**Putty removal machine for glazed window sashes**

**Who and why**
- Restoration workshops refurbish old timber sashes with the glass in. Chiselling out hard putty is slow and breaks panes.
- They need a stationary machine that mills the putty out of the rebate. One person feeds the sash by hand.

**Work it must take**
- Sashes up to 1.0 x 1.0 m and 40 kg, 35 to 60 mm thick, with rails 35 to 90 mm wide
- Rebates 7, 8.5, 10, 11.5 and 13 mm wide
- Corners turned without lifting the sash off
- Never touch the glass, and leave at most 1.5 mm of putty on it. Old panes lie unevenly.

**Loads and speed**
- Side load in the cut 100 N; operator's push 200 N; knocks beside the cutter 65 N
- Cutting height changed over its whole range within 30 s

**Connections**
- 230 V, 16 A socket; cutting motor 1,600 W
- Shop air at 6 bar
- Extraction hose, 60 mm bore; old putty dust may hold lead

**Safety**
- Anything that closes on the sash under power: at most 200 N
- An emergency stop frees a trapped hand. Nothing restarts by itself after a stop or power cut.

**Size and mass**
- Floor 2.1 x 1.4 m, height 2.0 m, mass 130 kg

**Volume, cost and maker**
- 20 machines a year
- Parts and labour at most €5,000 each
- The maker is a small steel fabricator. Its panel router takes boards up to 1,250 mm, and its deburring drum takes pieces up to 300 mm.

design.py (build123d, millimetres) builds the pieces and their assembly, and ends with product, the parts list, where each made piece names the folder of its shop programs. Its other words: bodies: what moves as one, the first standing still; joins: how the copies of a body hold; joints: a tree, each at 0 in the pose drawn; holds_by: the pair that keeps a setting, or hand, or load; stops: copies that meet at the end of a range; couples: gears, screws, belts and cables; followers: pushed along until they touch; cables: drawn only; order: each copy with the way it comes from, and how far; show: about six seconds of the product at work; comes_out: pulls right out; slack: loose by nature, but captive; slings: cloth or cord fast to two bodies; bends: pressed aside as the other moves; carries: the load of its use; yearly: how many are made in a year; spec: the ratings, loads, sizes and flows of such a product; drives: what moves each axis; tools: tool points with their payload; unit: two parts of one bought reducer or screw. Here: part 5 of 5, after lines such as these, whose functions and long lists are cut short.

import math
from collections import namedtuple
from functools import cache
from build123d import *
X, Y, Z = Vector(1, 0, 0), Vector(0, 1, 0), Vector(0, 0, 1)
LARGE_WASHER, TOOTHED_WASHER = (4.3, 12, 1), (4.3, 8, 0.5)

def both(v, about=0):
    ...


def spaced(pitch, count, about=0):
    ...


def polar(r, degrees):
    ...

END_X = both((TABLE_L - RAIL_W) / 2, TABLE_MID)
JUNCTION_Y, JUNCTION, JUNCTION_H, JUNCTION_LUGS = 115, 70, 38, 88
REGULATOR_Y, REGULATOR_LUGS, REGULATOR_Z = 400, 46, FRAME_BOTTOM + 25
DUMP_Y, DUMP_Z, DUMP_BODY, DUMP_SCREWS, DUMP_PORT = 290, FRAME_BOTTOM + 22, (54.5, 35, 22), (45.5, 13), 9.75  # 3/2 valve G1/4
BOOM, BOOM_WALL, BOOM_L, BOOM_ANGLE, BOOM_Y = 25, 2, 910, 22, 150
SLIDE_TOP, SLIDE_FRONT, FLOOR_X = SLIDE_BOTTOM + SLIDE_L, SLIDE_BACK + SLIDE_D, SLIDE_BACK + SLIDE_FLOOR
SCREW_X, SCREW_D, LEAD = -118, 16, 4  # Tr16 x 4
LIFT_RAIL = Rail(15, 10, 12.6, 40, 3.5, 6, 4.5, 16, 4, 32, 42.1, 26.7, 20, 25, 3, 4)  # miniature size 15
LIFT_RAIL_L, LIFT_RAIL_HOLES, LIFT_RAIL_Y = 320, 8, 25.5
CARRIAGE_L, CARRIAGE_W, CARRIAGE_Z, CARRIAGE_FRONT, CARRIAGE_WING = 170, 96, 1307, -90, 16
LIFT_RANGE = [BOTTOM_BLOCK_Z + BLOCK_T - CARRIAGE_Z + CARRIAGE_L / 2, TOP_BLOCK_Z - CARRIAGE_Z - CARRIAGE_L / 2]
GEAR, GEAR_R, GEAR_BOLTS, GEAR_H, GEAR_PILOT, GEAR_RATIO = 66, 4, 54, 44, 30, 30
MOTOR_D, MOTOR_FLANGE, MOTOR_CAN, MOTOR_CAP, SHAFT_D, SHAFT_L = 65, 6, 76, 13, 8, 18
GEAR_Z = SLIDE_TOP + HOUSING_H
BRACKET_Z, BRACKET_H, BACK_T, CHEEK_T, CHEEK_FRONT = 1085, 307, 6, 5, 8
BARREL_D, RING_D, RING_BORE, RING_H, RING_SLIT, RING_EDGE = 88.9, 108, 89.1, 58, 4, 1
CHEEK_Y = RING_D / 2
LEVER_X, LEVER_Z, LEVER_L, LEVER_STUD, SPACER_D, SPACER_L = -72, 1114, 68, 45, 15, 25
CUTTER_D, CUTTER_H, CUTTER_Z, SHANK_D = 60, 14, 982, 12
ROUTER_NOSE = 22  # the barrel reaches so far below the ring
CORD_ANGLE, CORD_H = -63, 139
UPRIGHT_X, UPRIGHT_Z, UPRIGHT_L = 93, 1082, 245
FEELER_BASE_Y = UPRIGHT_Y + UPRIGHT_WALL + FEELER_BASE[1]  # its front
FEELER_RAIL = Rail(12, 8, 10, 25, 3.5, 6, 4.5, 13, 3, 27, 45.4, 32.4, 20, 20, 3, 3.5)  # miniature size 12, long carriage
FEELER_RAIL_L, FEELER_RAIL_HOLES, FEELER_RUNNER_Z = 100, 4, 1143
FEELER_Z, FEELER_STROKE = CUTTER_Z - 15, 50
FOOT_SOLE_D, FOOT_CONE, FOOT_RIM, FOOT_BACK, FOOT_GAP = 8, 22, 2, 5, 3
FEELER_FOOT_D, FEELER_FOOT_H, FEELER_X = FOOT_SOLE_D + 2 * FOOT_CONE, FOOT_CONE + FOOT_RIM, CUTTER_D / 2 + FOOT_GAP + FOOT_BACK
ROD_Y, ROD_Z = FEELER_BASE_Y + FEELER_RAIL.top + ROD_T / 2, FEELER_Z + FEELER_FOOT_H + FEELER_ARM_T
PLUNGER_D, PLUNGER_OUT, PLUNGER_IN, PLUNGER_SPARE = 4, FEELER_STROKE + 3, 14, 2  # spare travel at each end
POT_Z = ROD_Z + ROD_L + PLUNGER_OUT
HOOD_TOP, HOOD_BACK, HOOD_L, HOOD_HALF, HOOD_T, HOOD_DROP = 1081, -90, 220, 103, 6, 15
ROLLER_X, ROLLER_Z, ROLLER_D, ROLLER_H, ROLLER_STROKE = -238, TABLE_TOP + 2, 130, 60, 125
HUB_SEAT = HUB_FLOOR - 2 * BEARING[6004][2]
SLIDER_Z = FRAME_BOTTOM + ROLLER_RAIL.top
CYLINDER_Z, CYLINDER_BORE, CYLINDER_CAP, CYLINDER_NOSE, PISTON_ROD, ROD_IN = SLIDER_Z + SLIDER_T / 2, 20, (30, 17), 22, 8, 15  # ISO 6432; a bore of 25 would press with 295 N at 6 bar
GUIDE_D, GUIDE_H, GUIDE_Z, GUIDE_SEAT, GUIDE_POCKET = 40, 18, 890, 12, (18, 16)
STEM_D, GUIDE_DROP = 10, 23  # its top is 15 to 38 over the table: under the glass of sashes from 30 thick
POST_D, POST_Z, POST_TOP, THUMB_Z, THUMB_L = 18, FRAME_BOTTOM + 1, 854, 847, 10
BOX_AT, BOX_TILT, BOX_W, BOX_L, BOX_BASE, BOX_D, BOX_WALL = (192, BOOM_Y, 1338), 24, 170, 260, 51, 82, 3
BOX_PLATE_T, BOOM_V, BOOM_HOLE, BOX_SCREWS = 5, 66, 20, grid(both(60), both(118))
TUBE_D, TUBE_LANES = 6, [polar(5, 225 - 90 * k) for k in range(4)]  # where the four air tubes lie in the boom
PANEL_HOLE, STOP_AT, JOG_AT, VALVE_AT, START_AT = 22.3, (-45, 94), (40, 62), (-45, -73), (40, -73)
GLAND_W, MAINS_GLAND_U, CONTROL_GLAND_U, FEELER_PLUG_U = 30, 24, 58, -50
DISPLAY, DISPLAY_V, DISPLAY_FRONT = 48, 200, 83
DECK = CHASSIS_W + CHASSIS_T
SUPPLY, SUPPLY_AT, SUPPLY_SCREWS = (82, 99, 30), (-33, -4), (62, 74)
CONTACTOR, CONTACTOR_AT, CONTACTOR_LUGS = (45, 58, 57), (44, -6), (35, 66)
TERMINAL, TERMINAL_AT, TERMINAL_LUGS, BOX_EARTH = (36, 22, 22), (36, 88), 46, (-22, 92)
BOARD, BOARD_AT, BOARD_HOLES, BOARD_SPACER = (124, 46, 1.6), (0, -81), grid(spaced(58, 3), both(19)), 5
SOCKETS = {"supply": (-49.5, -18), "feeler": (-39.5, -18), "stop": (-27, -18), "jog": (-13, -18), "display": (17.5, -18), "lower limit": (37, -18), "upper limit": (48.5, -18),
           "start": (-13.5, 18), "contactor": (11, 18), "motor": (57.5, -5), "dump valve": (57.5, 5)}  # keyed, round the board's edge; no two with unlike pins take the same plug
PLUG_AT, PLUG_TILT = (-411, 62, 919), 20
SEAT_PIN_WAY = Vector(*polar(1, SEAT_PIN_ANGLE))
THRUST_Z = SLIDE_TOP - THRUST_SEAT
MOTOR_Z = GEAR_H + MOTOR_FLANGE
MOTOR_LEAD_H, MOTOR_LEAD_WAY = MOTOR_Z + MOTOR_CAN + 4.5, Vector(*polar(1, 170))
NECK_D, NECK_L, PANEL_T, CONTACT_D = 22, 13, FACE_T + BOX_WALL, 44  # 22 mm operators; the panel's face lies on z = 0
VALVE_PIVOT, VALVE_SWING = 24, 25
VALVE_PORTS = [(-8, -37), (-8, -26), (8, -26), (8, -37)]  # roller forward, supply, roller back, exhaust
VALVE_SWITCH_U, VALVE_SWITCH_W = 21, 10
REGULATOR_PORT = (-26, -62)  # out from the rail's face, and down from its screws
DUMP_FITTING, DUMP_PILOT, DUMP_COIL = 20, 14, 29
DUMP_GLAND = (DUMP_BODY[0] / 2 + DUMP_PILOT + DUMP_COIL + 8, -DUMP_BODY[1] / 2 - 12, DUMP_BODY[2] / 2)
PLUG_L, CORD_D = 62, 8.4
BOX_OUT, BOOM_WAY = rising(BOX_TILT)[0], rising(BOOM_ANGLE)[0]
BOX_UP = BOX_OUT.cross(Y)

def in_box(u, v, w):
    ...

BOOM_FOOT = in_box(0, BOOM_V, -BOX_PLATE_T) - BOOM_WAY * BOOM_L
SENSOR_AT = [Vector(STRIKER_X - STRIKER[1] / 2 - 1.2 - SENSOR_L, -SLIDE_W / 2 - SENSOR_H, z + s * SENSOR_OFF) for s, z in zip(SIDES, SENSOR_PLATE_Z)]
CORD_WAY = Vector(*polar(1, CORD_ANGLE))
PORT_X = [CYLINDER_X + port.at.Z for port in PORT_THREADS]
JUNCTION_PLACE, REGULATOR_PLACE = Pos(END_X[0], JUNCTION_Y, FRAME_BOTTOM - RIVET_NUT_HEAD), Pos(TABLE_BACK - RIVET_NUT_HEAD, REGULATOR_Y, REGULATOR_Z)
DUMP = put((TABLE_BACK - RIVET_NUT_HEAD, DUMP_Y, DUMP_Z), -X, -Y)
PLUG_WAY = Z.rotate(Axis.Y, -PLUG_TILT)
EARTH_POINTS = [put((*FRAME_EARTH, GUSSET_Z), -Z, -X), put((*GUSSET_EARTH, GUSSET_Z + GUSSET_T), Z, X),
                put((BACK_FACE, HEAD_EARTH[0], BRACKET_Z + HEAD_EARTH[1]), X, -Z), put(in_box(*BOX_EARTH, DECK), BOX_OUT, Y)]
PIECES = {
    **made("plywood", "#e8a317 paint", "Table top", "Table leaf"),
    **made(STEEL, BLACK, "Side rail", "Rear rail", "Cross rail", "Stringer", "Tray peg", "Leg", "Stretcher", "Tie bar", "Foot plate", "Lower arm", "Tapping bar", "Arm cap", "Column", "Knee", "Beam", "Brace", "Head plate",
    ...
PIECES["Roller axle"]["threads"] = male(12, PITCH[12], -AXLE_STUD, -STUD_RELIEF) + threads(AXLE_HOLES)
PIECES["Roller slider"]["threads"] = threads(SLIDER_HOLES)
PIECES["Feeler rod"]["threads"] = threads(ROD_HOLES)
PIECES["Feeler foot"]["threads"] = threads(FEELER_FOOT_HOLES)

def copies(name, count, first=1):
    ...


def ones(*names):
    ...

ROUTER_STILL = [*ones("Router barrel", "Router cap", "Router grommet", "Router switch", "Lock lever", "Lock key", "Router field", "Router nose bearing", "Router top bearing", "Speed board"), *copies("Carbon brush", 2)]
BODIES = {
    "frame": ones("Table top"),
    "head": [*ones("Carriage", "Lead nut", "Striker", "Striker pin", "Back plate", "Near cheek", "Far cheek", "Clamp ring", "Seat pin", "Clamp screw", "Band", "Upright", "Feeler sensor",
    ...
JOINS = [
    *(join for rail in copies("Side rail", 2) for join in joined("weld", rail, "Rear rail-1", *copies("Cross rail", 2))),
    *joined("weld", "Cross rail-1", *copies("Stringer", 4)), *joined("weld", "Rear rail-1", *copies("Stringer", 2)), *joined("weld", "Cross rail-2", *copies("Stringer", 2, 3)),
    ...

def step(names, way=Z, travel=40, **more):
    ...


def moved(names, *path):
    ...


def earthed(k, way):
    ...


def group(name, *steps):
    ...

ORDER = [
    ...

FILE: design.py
    # The head
    group("bracket", step("Back plate"), step("Near cheek", -Y), step("Far cheek", Y), step("Clamp ring", X, 80), step("Seat pin", SEAT_PIN_WAY, 15), step(copies("Hood pin", 2), Y, 15)),
    step("@bracket", X), step(copies("Bracket washer", 4), X, 15), step(copies("Bracket screw", 4), X, 30), *earthed(3, X),
    step([*ROUTER_STILL, "Router armature-1"], Z, 140), step("Clamp screw", -Y), step("Collet nut", -Z, 30),
    group("hood", step("Hood plate"), step("Spigot"), step(copies("Hood hanger", 2)), step("Rear holder", -X), step(copies("Holder screw", 2, 5)), step(copies("Apron", 2), -Z), step(copies("Apron screw", 6), -Z)),
    moved(["@hood"], Z * -80, X * 300), moved(["Clamp plate-1"], Y * 40, Z * 300), step("Lever spacer", -Y), step(ones("Lever stud", "Lever handle", "Lever button"), -Y, 60), step("Cutter", -Z, 35),
    step(ones("Rear brush backing", "Rear bristles"), Y, 200), step(copies("Side holder", 2), X, 240), step(copies("Holder screw", 4), Z, 15),
    group("feeler", step("Feeler base"), step("Feeler stop", Y), step("Feeler rail", Y), step(copies("Feeler rail screw", 4), Y), step("Feeler runner", Z, 120), step("Feeler stop-2", Y),
          step("Feeler rod", Y), step(copies("Feeler rod screw", 4), Y), step(ones("Feeler sensor", "Feeler plunger"), Z, 130), step(copies("Feeler sensor screw", 4), Y),
          step("Upright", Z, 260), step("Feeler base screw", -Y), step("Band", -Y), step(copies("Upright screw", 2), -Y)),
    step("@feeler", Z, 120), step(copies("Band screw", 2), -Y),
    group("feeler foot", step("Feeler foot"), step("Feeler arm"), step(copies("Feeler foot screw", 2))), step("@feeler foot", -Z, 30), step(copies("Feeler arm screw", 2), -Z, 30),
    step(ones("Front brush backing", "Front bristles"), X, 260), step(copies("Brush set screw", 3), Z, 15),
    # The control box
    step("Box base", BOX_OUT), step(copies("Box screw", 4), BOX_OUT, 70), step(copies("Box nut", 4), -BOX_OUT, 15), step("Boom grommet", BOX_OUT, 60),
    step(ones("Mains gland", "Control gland", "Feeler plug"), BOX_UP), step(ones("Mains gland nut", "Control gland nut", "Feeler plug nut"), -BOX_UP, 10),
    group("chassis", step("Chassis"), step(ones("Power supply", "Contactor", "Fused terminal"), BOX_OUT), step(copies("Supply screw", 4), -BOX_OUT), step(copies("Switchgear screw", 4), BOX_OUT, 70),
          step(copies("Board spacer", 6), BOX_OUT), step("Relay board", BOX_OUT), step(copies("Board screw", 6), BOX_OUT),
          step("Earth washer-4", BOX_OUT), step("Earth tag-4", BOX_OUT), step("Chassis earth screw", BOX_OUT), step("Chassis earth nut", -BOX_OUT)),
    step("@chassis", BOX_OUT, 60), step(copies("Chassis screw", 4), BOX_OUT, 70),
    group("lid", step("Box lid"), step("Face plate", BOX_OUT), step(ones("Stop collar", "Stop head"), BOX_OUT), step(ones("Jog switch", "Jog grip"), BOX_OUT),
          step(ones("Twin button", "Start key", "Off key"), BOX_OUT), step(ones("Valve bezel", "Valve lever"), BOX_OUT), step(ones("Stop contacts", "Jog contacts", "Start contacts", "Valve body"), -BOX_OUT),
          step("Display bracket", BOX_UP), step(copies("Display bracket screw", 2), BOX_UP, 70), step(copies("Display bracket nut", 2), -BOX_UP, 10), step(ones("Display", "Display plug"), BOX_UP),
          step(copies("Display screw", 2), -Y), step(copies("Display screw", 2, 3), Y)),
    step("@lid", BOX_OUT, 60), step(copies("Lid screw", 4), BOX_OUT, 50),
    # Hose, ties and plug
    step("Hose clip", Z, 60), {"put": ["Hose-1"], "in_place": "threaded"}, {"put": ones("Hose tie", "Column tie"), "in_place": "tied"},
    step(["Mains plug-1", *copies("Plug pin", 2)], -Y, 60),
]

# ---- Cables and air lines ----
SHEATH, GREY_SHEATH, BLUE_TUBE = "#141414 rubber", "#6a6a68 rubber", "#4f86b5 plastic"
BROWN, BLUE, EARTH, RED, DARK = "#6b3d1f plastic", "#2457b8 plastic", "#8fb52a plastic", "#c0281e plastic", "#202024 plastic"


def cable(d, finish, leaves, points, arrives=None, on=()):
    """A smooth run through points, of which the first ride on the bodies in on, and the rest on the frame; leaves and arrives are its ways at the ends."""
    points = [Vector(p) for p in points]
    legs = [(b - a).normalized() for a, b in zip(points, points[1:])]
    ways = [legs[0] if leaves is None else leaves, *(a + b for a, b in zip(legs, legs[1:])), legs[-1] if arrives is None else arrives]
    return {"d": d, "finish": finish, "through": [[on[k] if k < len(on) else "frame", list(p), list(way.normalized())] for k, (p, way) in enumerate(zip(points, ways))]}


def boxed(*points):
    return [in_box(*p) for p in points]


def wire(d, finish, leaves, points, arrives):
    """A run inside the control box, in u, v, w."""
    return cable(d, finish, leaves, boxed(*points), arrives)


def socket(name):
    return (BOARD_AT[0] + SOCKETS[name][0], BOARD_AT[1] + SOCKETS[name][1], DECK + BOARD_SPACER + BOARD[2] + 7)


def contact(at, block, end):
    """Where a wire enters the left or right contact block of an operator, at its lower or upper end."""
    return (at[0] + 7.5 * block, at[1] + 19 * end, BOX_D - CONTACT_D + 6)


def supply_screw(k):
    return (spaced(9.5, 5, SUPPLY_AT[0])[k], SUPPLY_AT[1] + SUPPLY[1] / 2 - 7, DECK + 14)


def contactor_screw(k, end):
    return (spaced(9, 5, CONTACTOR_AT[0])[k], CONTACTOR_AT[1] + end * (CONTACTOR[1] / 2 - 7), DECK + CONTACTOR[2] - 17)


def terminal_pole(k, end):
    return (spaced(12, 3, TERMINAL_AT[0])[k], TERMINAL_AT[1] + end * TERMINAL[1] / 2, DECK + 9)


def through_gland(u, w=GLAND_W):
    return boxed((u, BOX_L / 2 + 23, w), (u, BOX_L / 2 - 9, w))


def control_lead(name, k):
    """From the loom through the k-th hole of the control gland, down the box's far wall, to its socket on the board."""
    u, w = (middle + off for middle, off in zip((CONTROL_GLAND_U, GLAND_W), polar(4.3, 72 * k - 54)))
    end, lane = socket(name), 26 + 6 * k
    if end[0] > BOARD[0] / 2 - 10:  # a socket on the board's far edge
        last = [(75, -48, lane + 10), (68, end[1] + 4, 42)]
    else:
        last = [(72, -84, lane + 8), ((72 + end[0]) / 2 + 4, -112, 54), (end[0] + 5, -104, 46)]
    return [in_box(u - 14, 172, w - 22), *through_gland(u, w), *boxed((72, 84, lane), (74, 0, lane + 6), *last, end)]


def tag_end(k):
    return (EARTH_POINTS[k] * Pos(16, 0, TOOTHED_WASHER[2] + 2.2)).position


def air_tube(k, *onward):
    """From a port of the valve, out through the boom, and down behind the table. It slides in the boom, so that the lid can be drawn off."""
    (u, v), (across, deep) = TUBE_LANES[k], VALVE_PORTS[k]
    port, lane = (VALVE_AT[0] + across, VALVE_AT[1] + 19, BOX_D + deep), Y * u + BOOM_WAY.cross(Y) * v
    inside = boxed((port[0], port[1] - 12, port[2]), (port[0], port[1] + 6, port[2]), (port[0] / 2, 10, port[2] + 12), (u - 4, BOOM_V + v - 16, 56 + v), (u, BOOM_V + v, 22), (u, BOOM_V + v, -12))
    return [*inside, BOOM_FOOT + lane + BOOM_WAY * (BOOM_L - 60), BOOM_FOOT + lane + BOOM_WAY * 40, BOOM_FOOT + lane - BOOM_WAY * 4, *onward]


def on_dump(x, y):
    return (DUMP * Pos(x, y, DUMP_BODY[2] / 2)).position


# The leads in a spiral wrap share its centre line
LOOM_FOOT = [(-745, 125, 950), (-636, 110, 1021), (-513, 100, 1096), (-420, 128, 1128), (-345, 170, 1160)]
LOOM = [(-260, 180, 1215), (-150, 182, 1282), (-62, 185, 1349), (10, 185, 1394), (68, 180, 1443), (96, 178, 1484)]
BRANCH = [(-211, -39, 1336), (-258, -12, 1320), (-306, 22, 1288), (-329, 44, 1246), (-325, 62, 1198), (-318, 98, 1162), (-300, 152, 1172)]
JUNCTION_X, JUNCTION_ENTRY_Z = END_X[0] - JUNCTION / 2, JUNCTION_PLACE.position.Z - 20
REGULATOR_X, REGULATOR_PORT_Z, ELBOW_Y = REGULATOR_PLACE.position.X + REGULATOR_PORT[0], REGULATOR_Z + REGULATOR_PORT[1], CYLINDER_CAP[0] / 2 + 13
DUMP_MOUTH = DUMP_BODY[1] / 2 + DUMP_FITTING
FEED_U, ROUTER_U = MAINS_GLAND_U + 4.4, MAINS_GLAND_U - 4.4
FEED_END, ROUTER_END = (FEED_U, BOX_L / 2 - 9, GLAND_W), (14, 4, 58)
UPWARD, DOWNWARD, OUT, IN = BOX_UP, -BOX_UP, BOX_OUT, -BOX_OUT

CABLES = [
    # Mains: plug to junction box, junction box to control box, and on to the router
    cable(CORD_D, SHEATH, PLUG_WAY, [*(Vector(PLUG_AT) + PLUG_WAY * h for h in (PLUG_L / 3, PLUG_L)), (-432, 62, 1040), (-414, 62, 1109), (-402, 62, 1160), (-432, 72, 1192), (-490, 84, 1140), (-636, 104, 1024), (-745, 118, 955),
                                  (-815, 118, 915), (-856, 128, 865), (-856, 128, 815), (JUNCTION_X - 12, JUNCTION_Y - 10, JUNCTION_ENTRY_Z), (JUNCTION_X + 31, JUNCTION_Y - 10, JUNCTION_ENTRY_Z)], X, on=["plug"] * 2),
    cable(CORD_D, SHEATH, -X, [(JUNCTION_X + 31, JUNCTION_Y + 10, JUNCTION_ENTRY_Z), (JUNCTION_X - 12, JUNCTION_Y + 10, JUNCTION_ENTRY_Z), (-858, 142, 822), (-856, 152, 900), (-800, 138, 936), *LOOM_FOOT, *LOOM,
                            in_box(FEED_U, 179, 2), *through_gland(FEED_U)], DOWNWARD),
    cable(CORD_D, GREY_SHEATH, CORD_WAY, [*(CORD_WAY * r + Z * (BRACKET_Z + CORD_H) for r in (44, 67)), (22, -122, 1231), (-6, -166, 1244), (-69, -166, 1275), (-151, -104, 1310), *BRANCH, *LOOM,
                                       in_box(ROUTER_U, 179, 2), *through_gland(ROUTER_U), *boxed((15, 70, 44), ROUTER_END)], DOWNWARD, on=["router"] * 3),
    # Earth: junction box to frame, and head to frame
    cable(3, EARTH, -Y, [(END_X[0], JUNCTION_Y - 18, JUNCTION_ENTRY_Z), (END_X[0], JUNCTION_Y - 38, JUNCTION_ENTRY_Z), (-795, 56, 778), (-840, 60, 800), (-852, 66, 832), tag_end(0)], X),
    cable(7, GREY_SHEATH, -Z, [tag_end(2), (-60, 16, 1338), (-34, -10, 1332), (-36, -98, 1304), (-68, -186, 1263), (-161, -190, 1180), (-286, -165, 1085), (-425, -135, 1004), (-593, -100, 929),
                               (-726, -90, 892), (-790, -76, 877), tag_end(1)], -X, on=["head"] * 3),
    # 24 V: lift motor, limit sensors, display, dump valve and feeler
    cable(4.5, SHEATH, MOTOR_LEAD_WAY, [Vector(SCREW_X, 0, GEAR_Z + MOTOR_LEAD_H) + MOTOR_LEAD_WAY * (MOTOR_D / 2 - 4), (-161, 9, 1630), (-157, 16, 1574), (-157, 44, 1490), (-166, 44, 1400), (-220, 42, 1310), (-305, 52, 1240),
                            *BRANCH[-3:], *LOOM, *control_lead("motor", 0)], IN),
    cable(3.5, GREY_SHEATH, -X, [SENSOR_AT[1], (-183, -51, 1370), *BRANCH, *LOOM, *control_lead("upper limit", 2)], IN),
    cable(3.5, SHEATH, -X, [SENSOR_AT[0], (-167, -55, 1212), (-170, -55, 1255), (-178, -52, 1310), *BRANCH, *LOOM, *control_lead("lower limit", 3)], IN),
    cable(5.4, SHEATH, IN, [in_box(0, DISPLAY_V, DISPLAY_FRONT - 76), (98, 166, 1520), (102, 190, 1502), *control_lead("display", 4)], IN),
    cable(4.5, SHEATH, -Y, [on_dump(DUMP_GLAND[0] - 8, DUMP_GLAND[1]), on_dump(DUMP_GLAND[0] + 4, DUMP_GLAND[1]), (-826, 184, 812), (-850, 160, 880), (-800, 142, 930), *LOOM_FOOT, *LOOM, *control_lead("dump valve", 1)], IN),
    cable(3.5, "#a9a9a6 rubber", Z, [(UPRIGHT_X, ROD_Y, UPRIGHT_Z + UPRIGHT_L - 1), (114, -12, 1366), (128, 30, 1412), (102, 100, 1436), (66, 160, 1434), (76, 172, 1458), (100, 122, 1468),
                                     in_box(FEELER_PLUG_U, BOX_L / 2 + 26, GLAND_W - 16)], OUT, on=["head"]),
    # Spiral wrap round the looms
    cable(22, SHEATH, None, [*LOOM_FOOT, *LOOM]),
    cable(20, SHEATH, None, [*BRANCH, LOOM[0]]),
    cable(14, SHEATH, None, [LOOM[-2], LOOM[-1], (97, 170, 1535)]),
    # Air: shop line to regulator, to dump valve, to hand valve, and to both ends of the cylinder; the hand valve's exhaust ends at the boom's foot
    cable(14, "#d9d9d6 plastic", Z, [(-860, -250, 560), (-850, -232, 760), (-815, -190, 856), (-770, -140, 899), (-723, -20, 927), (-704, 64, 940), (-724, 128, 946), (-790, 162, 922), (-842, 164, 860),
                                     (-872, 200, 760), (-892, REGULATOR_Y - 40, 722), (-884, REGULATOR_Y + 90, 738), (-834, REGULATOR_Y + 102, REGULATOR_PORT_Z), (REGULATOR_X, REGULATOR_Y + 36, REGULATOR_PORT_Z)], -Y),
    cable(TUBE_D, BLUE_TUBE, -Y, [(REGULATOR_X, REGULATOR_Y - 36, REGULATOR_PORT_Z), (REGULATOR_X + 5, REGULATOR_Y - 72, REGULATOR_PORT_Z - 8), on_dump(-DUMP_PORT, -DUMP_MOUTH), on_dump(-DUMP_PORT, 16 - DUMP_MOUTH)], Z),
    cable(TUBE_D, BLUE_TUBE, UPWARD, air_tube(0, (-726, 146, 1030), (-782, 150, 985), (-812, 158, 900), (-822, 168, 800), (-780, 160, 745), (-716, 96, 770), (-642, 40, 828), (PORT_X[1] - 21, ELBOW_Y, CYLINDER_Z)), X),
    cable(TUBE_D, BLUE_TUBE, UPWARD, air_tube(1, (-728, 150, 1044), (-797, 158, 1000), (-836, 166, 915), (-846, 205, 862), (-830, 256, 884), on_dump(0, DUMP_MOUTH), on_dump(0, DUMP_MOUTH - 16)), -Z),
    cable(TUBE_D, BLUE_TUBE, UPWARD, air_tube(2, (-722, 154, 1028), (-768, 160, 975), (-800, 166, 900), (-816, 176, 800), (-778, 168, 742), (-690, 120, 760), (-600, 76, 814), (-490, 48, 838),
                                         (PORT_X[0] - 21, ELBOW_Y, CYLINDER_Z)), X),
    cable(TUBE_D, BLUE_TUBE, UPWARD, air_tube(3)),
    # In the control box, mains: feed, contactor, router and power supply
    *(wire(2.8, colour, DOWNWARD, [FEED_END, terminal_pole(k, 1)], DOWNWARD) for k, colour in enumerate((EARTH, BLUE, BROWN))),
    *(wire(2.8, colour, DOWNWARD, [terminal_pole(k, -1), (26 + 9 * k, 50, 20), (26 + 9 * k, 35, 40), (26 + 9 * k, 26, 62), contactor_screw(k, 1)], IN) for k, colour in ((1, BLUE), (2, BROWN))),
    *(wire(2.8, colour, DOWNWARD, [ROUTER_END, (18 + 6 * k, -18, 70), contactor_screw(k, -1)], IN) for k, colour in ((1, BLUE), (2, BROWN))),
    *(wire(2.2, colour, DOWNWARD, [terminal_pole(k, -1), (16 + 6 * k, 56, 24), (4, 48 - 2 * k, 36 - 2 * k), (9.5 * k - 24, 40, 38), supply_screw(2 + k)], IN) for k, colour in enumerate((EARTH, BLUE, BROWN))),
    cable(2.8, EARTH, Y, [tag_end(3), *boxed((6, 93, 22), (14, 94, 36), (TERMINAL_AT[0] - 12, TERMINAL_AT[1] + 6, DECK + TERMINAL[2] - 8))], IN),
    # In the control box, 24 V: power supply and contactor to the relay board
    *(wire(1.8, colour, OUT, [supply_screw(k), (9 * k - 62, 26, 46), (3 * k - 69, -10, 52), (2 * k - 68, -88, 52), (2 * k - 55, -104, 46), socket("supply")], IN) for k, colour in enumerate((DARK, RED))),
    wire(1.8, RED, OUT, [socket("contactor"), (12, -58, 46), (18, -40, 62), contactor_screw(0, -1)], IN),
    wire(1.8, RED, OUT, [socket("contactor"), (14, -56, 46), (30, -44, 60), (54, -38, 62), contactor_screw(4, -1)], IN),
    wire(1.8, DARK, OUT, [socket("contactor"), (10, -54, 48), (16, -20, 70), (50, 18, 72), contactor_screw(4, 1)], IN),
    wire(1.8, RED, OUT, [contactor_screw(0, 1), (28, 6, 72), (52, -14, 72), contactor_screw(4, -1)], IN),
    # The lid's three leads are 250 or more long and end in keyed plugs: the lid is wired on the bench, and is plugged in while it is held off
    wire(4.5, GREY_SHEATH, UPWARD, [contact(STOP_AT, -1, 1), (-62, 121, 46), (-73, 100, 48), (-76, 0, 46), (-74, -86, 44), (-60, -116, 50), (-34, -108, 48), socket("stop")], IN),
    wire(4, GREY_SHEATH, UPWARD, [contact(JOG_AT, -1, 1), (26, 98, 50), (12, 90, 66), (12, 20, 70), (2, -60, 70), (-6, -106, 64), (-13, -104, 42), socket("jog")], IN),
    wire(4, GREY_SHEATH, DOWNWARD, [contact(START_AT, -1, -1), (27, -114, 56), (2, -114, 72), (-18, -84, 70), (-14, -30, 70), (0, -8, 60), (4, -34, 52), (-10, -58, 44), socket("start")], IN),
    wire(3, GREY_SHEATH, UPWARD, [(VALVE_AT[0] + VALVE_SWITCH_U, VALVE_AT[1] + 18, BOX_D - CONTACT_D + 6), (-21, -42, 54), (-8, -44, 62), (-8, -58, 54), socket("start")], IN),  # the valve's switch shares the start lead's plug
    wire(3.5, GREY_SHEATH, DOWNWARD, [(FEELER_PLUG_U, BOX_L / 2 - 8, GLAND_W), (-60, 100, 30), (-72, 66, 38), (-74, 30, 56), (-73, -30, 60), (-72, -84, 58), (-56, -110, 56), (-41, -103, 46), socket("feeler")], IN),
]

LIFT_TORQUE, LIFT_AMPS, IDLE_AMPS, SCREW_EFFICIENCY, LIFT_SPEED = 2.1, 1.6, 0.25, 0.33, 6.5
VOLTS, BRAKE_OHMS, RATED_AMPS, LIMIT_AMPS = 24, 3.9, 0.7, 0.85
WORK_BAR, MOST_BAR = 4.7, 6


def lift_force(amps):
    torque = LIFT_TORQUE * (amps - IDLE_AMPS) / (LIFT_AMPS - IDLE_AMPS)
    return round(2 * math.pi * torque * SCREW_EFFICIENCY / (LEAD / 1000), -1)


def roller_force(bar):
    return round(bar / 10 * math.pi * CYLINDER_BORE**2 / 4)


product = {
    "name": "Overarm putty milling machine",
    "yearly": 20,
    "pieces": PIECES,
    "bodies": BODIES,
    "joins": JOINS,
    "joints": [
        {"name": "lift", "type": "slide", "on": "frame", "moves": "head", "at": [FLOOR_X + LIFT_RAIL.h, LIFT_RAIL_Y, CARRIAGE_Z], "axis": [0, 0, 1], "range": LIFT_RANGE},
        {"name": "screw", "type": "hinge", "on": "frame", "moves": "screw", "at": [SCREW_X, 0, THRUST_Z], "axis": [0, 0, 1]},
        {"name": "lift armature", "type": "hinge", "on": "frame", "moves": "lift armature", "at": [SCREW_X, 0, GEAR_Z + MOTOR_Z], "axis": [0, 0, 1]},
        {"name": "router height", "type": "slide", "on": "head", "moves": "router", "at": [0, 0, BRACKET_Z], "axis": [0, 0, 1], "range": [0, RING_H + ROUTER_NOSE], "comes_out": True,
         "holds_by": ["Clamp ring-1", "Router barrel-1"]},  # it works right down on its seat pin, from where the lift reaches the glass of any sash
        {"name": "spindle", "type": "hinge", "on": "router", "moves": "spindle", "at": [0, 0, BRACKET_Z], "axis": [0, 0, -1]},
        {"name": "hood", "type": "slide", "on": "head", "moves": "hood", "at": [LEVER_X, -CHEEK_Y, LEVER_Z], "axis": [0, 0, 1], "range": [-HOOD_DROP, 0],
         "holds_by": ["Clamp plate-1", "Hood hanger-1"]},  # it is let down as the bristles wear
        {"name": "feeler", "type": "slide", "on": "head", "moves": "feeler", "at": [UPRIGHT_X, FEELER_BASE_Y + FEELER_RAIL.h, FEELER_RUNNER_Z], "axis": [0, 0, 1], "range": [0, FEELER_STROKE], "holds_by": "load"},
        {"name": "plunger", "type": "slide", "on": "head", "moves": "plunger", "at": [UPRIGHT_X, ROD_Y, POT_Z], "axis": [0, 0, 1], "range": [-PLUNGER_SPARE, FEELER_STROKE + PLUNGER_SPARE]},
        {"name": "roller slide", "type": "slide", "on": "frame", "moves": "slider", "at": [ROLLER_X, 0, SLIDER_Z], "axis": [1, 0, 0], "range": [0, ROLLER_STROKE]},
        {"name": "roller", "type": "hinge", "on": "slider", "moves": "roller", "at": [ROLLER_X, 0, ROLLER_Z + HUB_SEAT], "axis": [0, 0, 1]},
        {"name": "guide height", "type": "slide", "on": "frame", "moves": "stem", "at": [0, 0, THUMB_Z], "axis": [0, 0, 1], "range": [-GUIDE_DROP, 0],
         "holds_by": ["Thumb screw-1", "Guide stem-1"]},  # with the screw backed out of its flat, the stem lifts out through the table
        {"name": "guide", "type": "hinge", "on": "stem", "moves": "guide", "at": [0, 0, GUIDE_Z], "axis": [0, 0, 1]},
        {"name": "cup change", "type": "slide", "on": "guide", "moves": "cup", "at": [0, 0, GUIDE_Z + GUIDE_SEAT], "axis": [0, 0, 1], "range": [0, GUIDE_SEAT], "comes_out": True},
        {"name": "valve", "type": "hinge", "on": "frame", "moves": "valve lever", "at": list(in_box(*VALVE_AT, BOX_D + VALVE_PIVOT)), "axis": [0, 1, 0], "range": list(both(VALVE_SWING)),
         "holds_by": ["Valve bezel-1", "Valve lever-1"]},
        {"name": "plug", "type": "hinge", "on": "frame", "moves": "plug", "at": list(Vector(PLUG_AT) + PLUG_WAY * PLUG_L), "axis": list(PLUG_WAY), "slack": True},  # it dangles on its cord
    ],
    "stops": [
        {"joint": "lift", "at": LIFT_RANGE[0], "between": ["Carriage-1", "Bottom block-1"]}, {"joint": "lift", "at": LIFT_RANGE[1], "between": ["Carriage-1", "Top block-1"]},
        *({"joint": "hood", "at": at, "between": ["Hood hanger-1", "Lever stud-1"]} for at in (-HOOD_DROP, 0)),
        {"joint": "feeler", "at": 0, "between": ["Feeler runner-1", "Feeler stop-1"]}, {"joint": "feeler", "at": FEELER_STROKE, "between": ["Feeler runner-1", "Feeler stop-2"]},
        *({"joint": "roller slide", "at": at, "between": ["Piston rod-1", "Cylinder barrel-1"]} for at in (0, ROLLER_STROKE)),
        {"joint": "guide height", "at": -GUIDE_DROP, "between": ["Guide stem-1", "Lower arm-1"]}, {"joint": "guide height", "at": 0, "between": ["Guide stem-1", "Thumb screw-1"]},
        {"joint": "cup change", "at": 0, "between": ["Guide cup-1", "Guide bearing outer-1"]},
        {"joint": "router height", "at": 0, "between": ["Router barrel-1", "Seat pin-1"]},
    ],
    "couples": [
        {"follows": "screw", "drive": "lift", "ratio": -360 / LEAD, "between": ["Lead screw-1", "Lead nut-1"], "unit": True},
        {"follows": "lift armature", "drive": "screw", "ratio": -GEAR_RATIO, "between": ["Motor armature-1", "Gearbox shaft-1"], "unit": True},
    ],
    "followers": [{"joint": "plunger", "between": ["Feeler plunger-1", "Feeler rod-1"], "toward": -1}],
    "drives": [  # the lift's screw locks itself
        {"joint": "lift", "by": ["Motor can-1", "Motor armature-1"], "rated": lift_force(RATED_AMPS), "peak": lift_force(LIMIT_AMPS), "speed": LIFT_SPEED, "brake": False},
        {"joint": "spindle", "by": ["Router field-1", "Router armature-1"], "rated": 0.4, "peak": 0.9, "speed": 25000 * 6, "brake": False},  # at top speed the cutter's rim runs at 78.5 of its 80 m/s
        {"joint": "roller slide", "by": ["Cylinder barrel-1", "Piston rod-1"], "rated": roller_force(WORK_BAR), "peak": roller_force(MOST_BAR), "speed": 100, "brake": False},
    ],
    "tools": [{"on": "Cutter-1", "at": [0, 0, CUTTER_Z], "payload_kg": 0.3}],
    "slings": [["Hose-1", "frame", "hood"]],
    "bends": [["Front bristles-1", "Table top-1"]],  # at work they bend on the sash too, and over a thin sash the rear ones on the roller
    # 230 V, 10 A: plug, junction box (the frame's earth), fused terminal; from there through two poles of the contactor to the router (7 A), and to the power supply.
    # 24 V, 2.2 A, from the power supply to the relay board, fused at 2 A (1.4 A at most), and through the two contacts of the emergency stop:
    #   one feeds the air relay and the dump valve (0.14 A). The relay picks up only through the hand valve's switch, with the lever in its middle, and then holds itself:
    #   the roller works with the router off, neither key moves or frees it, and after an emergency stop or a power cut a lever that was left over gets no air.
    #   From the air relay, through a second contact of the lift relay, the display's fourth relay and the off and start keys, it feeds the contactor's coil (0.13 A), which holds itself by its auxiliary contact;
    #   the other feeds the lift, its two limit sensors and the display (0.15 A). The chopper gets its current through the lift relay (0.02 A), which picks up only
    #   through the jog switch and then holds itself: after an emergency stop or a power cut the lift is dead until it is jogged.
    #   Diodes behind the jog switch keep the display's relays from picking it up. A 3.6 A chopper limits the motor's current (0.4 A with the head on it) to 0.85 A;
    #   it is fed through a diode, and a 26 V suppressor behind that takes what the motor gives back as it slows to the creep speed;
    #   two 10 A relays reverse the motor, and at rest or without power they brake it through 3.9 ohms (3 A for a moment; 2.8 W of its 5 W in a stall).
    # 5 V, 10 mA, on the board: the timer that pulses the chopper for the creep speed, 0.9 mm/s down and 0.5 up.
    # Each reversing relay's coil is fed by its own limit sensor. The display reads the feeler as the cutter's height over the glass, and its four relays hold that at 0.6 to 1 while the sash is fed:
    #   the first is open from 0.3 to 3, where the lift creeps both ways; there the head also sinks by itself while the router runs, unless it is jogged up;
    #   the second opens the down relay's coil under 1, and the head stands within 0.2; the third feeds the up relay's coil under 0.6, so that under 0.3 the head draws back at full speed;
    #   the fourth drops the contactor after 0.3 s under 0.3, or when the display is dead. The foot is 68 from the cutter's far rim, so the pane may tilt by 0.5 degrees.
    # Air: shop line (6 bar), filter regulator (set to 4.7 bar), dump valve, hand valve, cylinder. Without current the dump valve shuts off the line and vents the cylinder, so that the emergency stop frees a trapped hand.
    # The hand valve's middle position vents both sides; its exhaust is piped down the boom, and none enters the control box.
    "cables": CABLES,
    "order": ORDER,
    "show": [
        {"move": {"guide height": -8, "valve": VALVE_SWING, "roller slide": 108}, "seconds": 1},  # the roller closes on a rail 48 thick and 45 wide while the cutter stands
        {"move": {"lift": -65, "spindle": 720}, "seconds": 1.4},
        {"move": {"lift": -66, "spindle": 1440, "roller": -90, "guide": 90 * ROLLER_D / GUIDE_D}, "seconds": 1, "steady": True},  # the sash is fed against the cutter's turning,
        {"move": {"lift": -65, "spindle": 2160, "roller": -180, "guide": 180 * ROLLER_D / GUIDE_D}, "seconds": 1, "steady": True},  # and the head follows its pane
        {"move": {"lift": 0, "spindle": 2880}, "seconds": 1.2},
        {"move": {"valve": -VALVE_SWING, "roller slide": 0}, "seconds": 0.8},  # it lets go once the cutter has run down
        {"move": {"valve": 0, "guide height": 0}, "seconds": 0.4},
    ],
    "carries": [{"on": ["Table top-1"], "newtons": 400}],
    "spec": {"grams": 113000,
             "volts": 230, "watts": 1600, "size": [None, None, 1650],
             "loads": [{"on": "Cutter-1", "newtons": 100, "way": [0, 1, 0], "at": [0, 0, CUTTER_Z]},
                       {"on": "Feeler foot-1", "newtons": 65, "way": [0, 1, 0], "at": [FEELER_X, 0, FEELER_Z + FOOT_CONE / 2]},  # a knock from the sash
                       {"on": "Guide cup-1", "newtons": roller_force(WORK_BAR) + 200, "way": [1, 0, 0], "at": [0, 0, GUIDE_Z + GUIDE_H / 2]}]},  # the roller and two hands
}
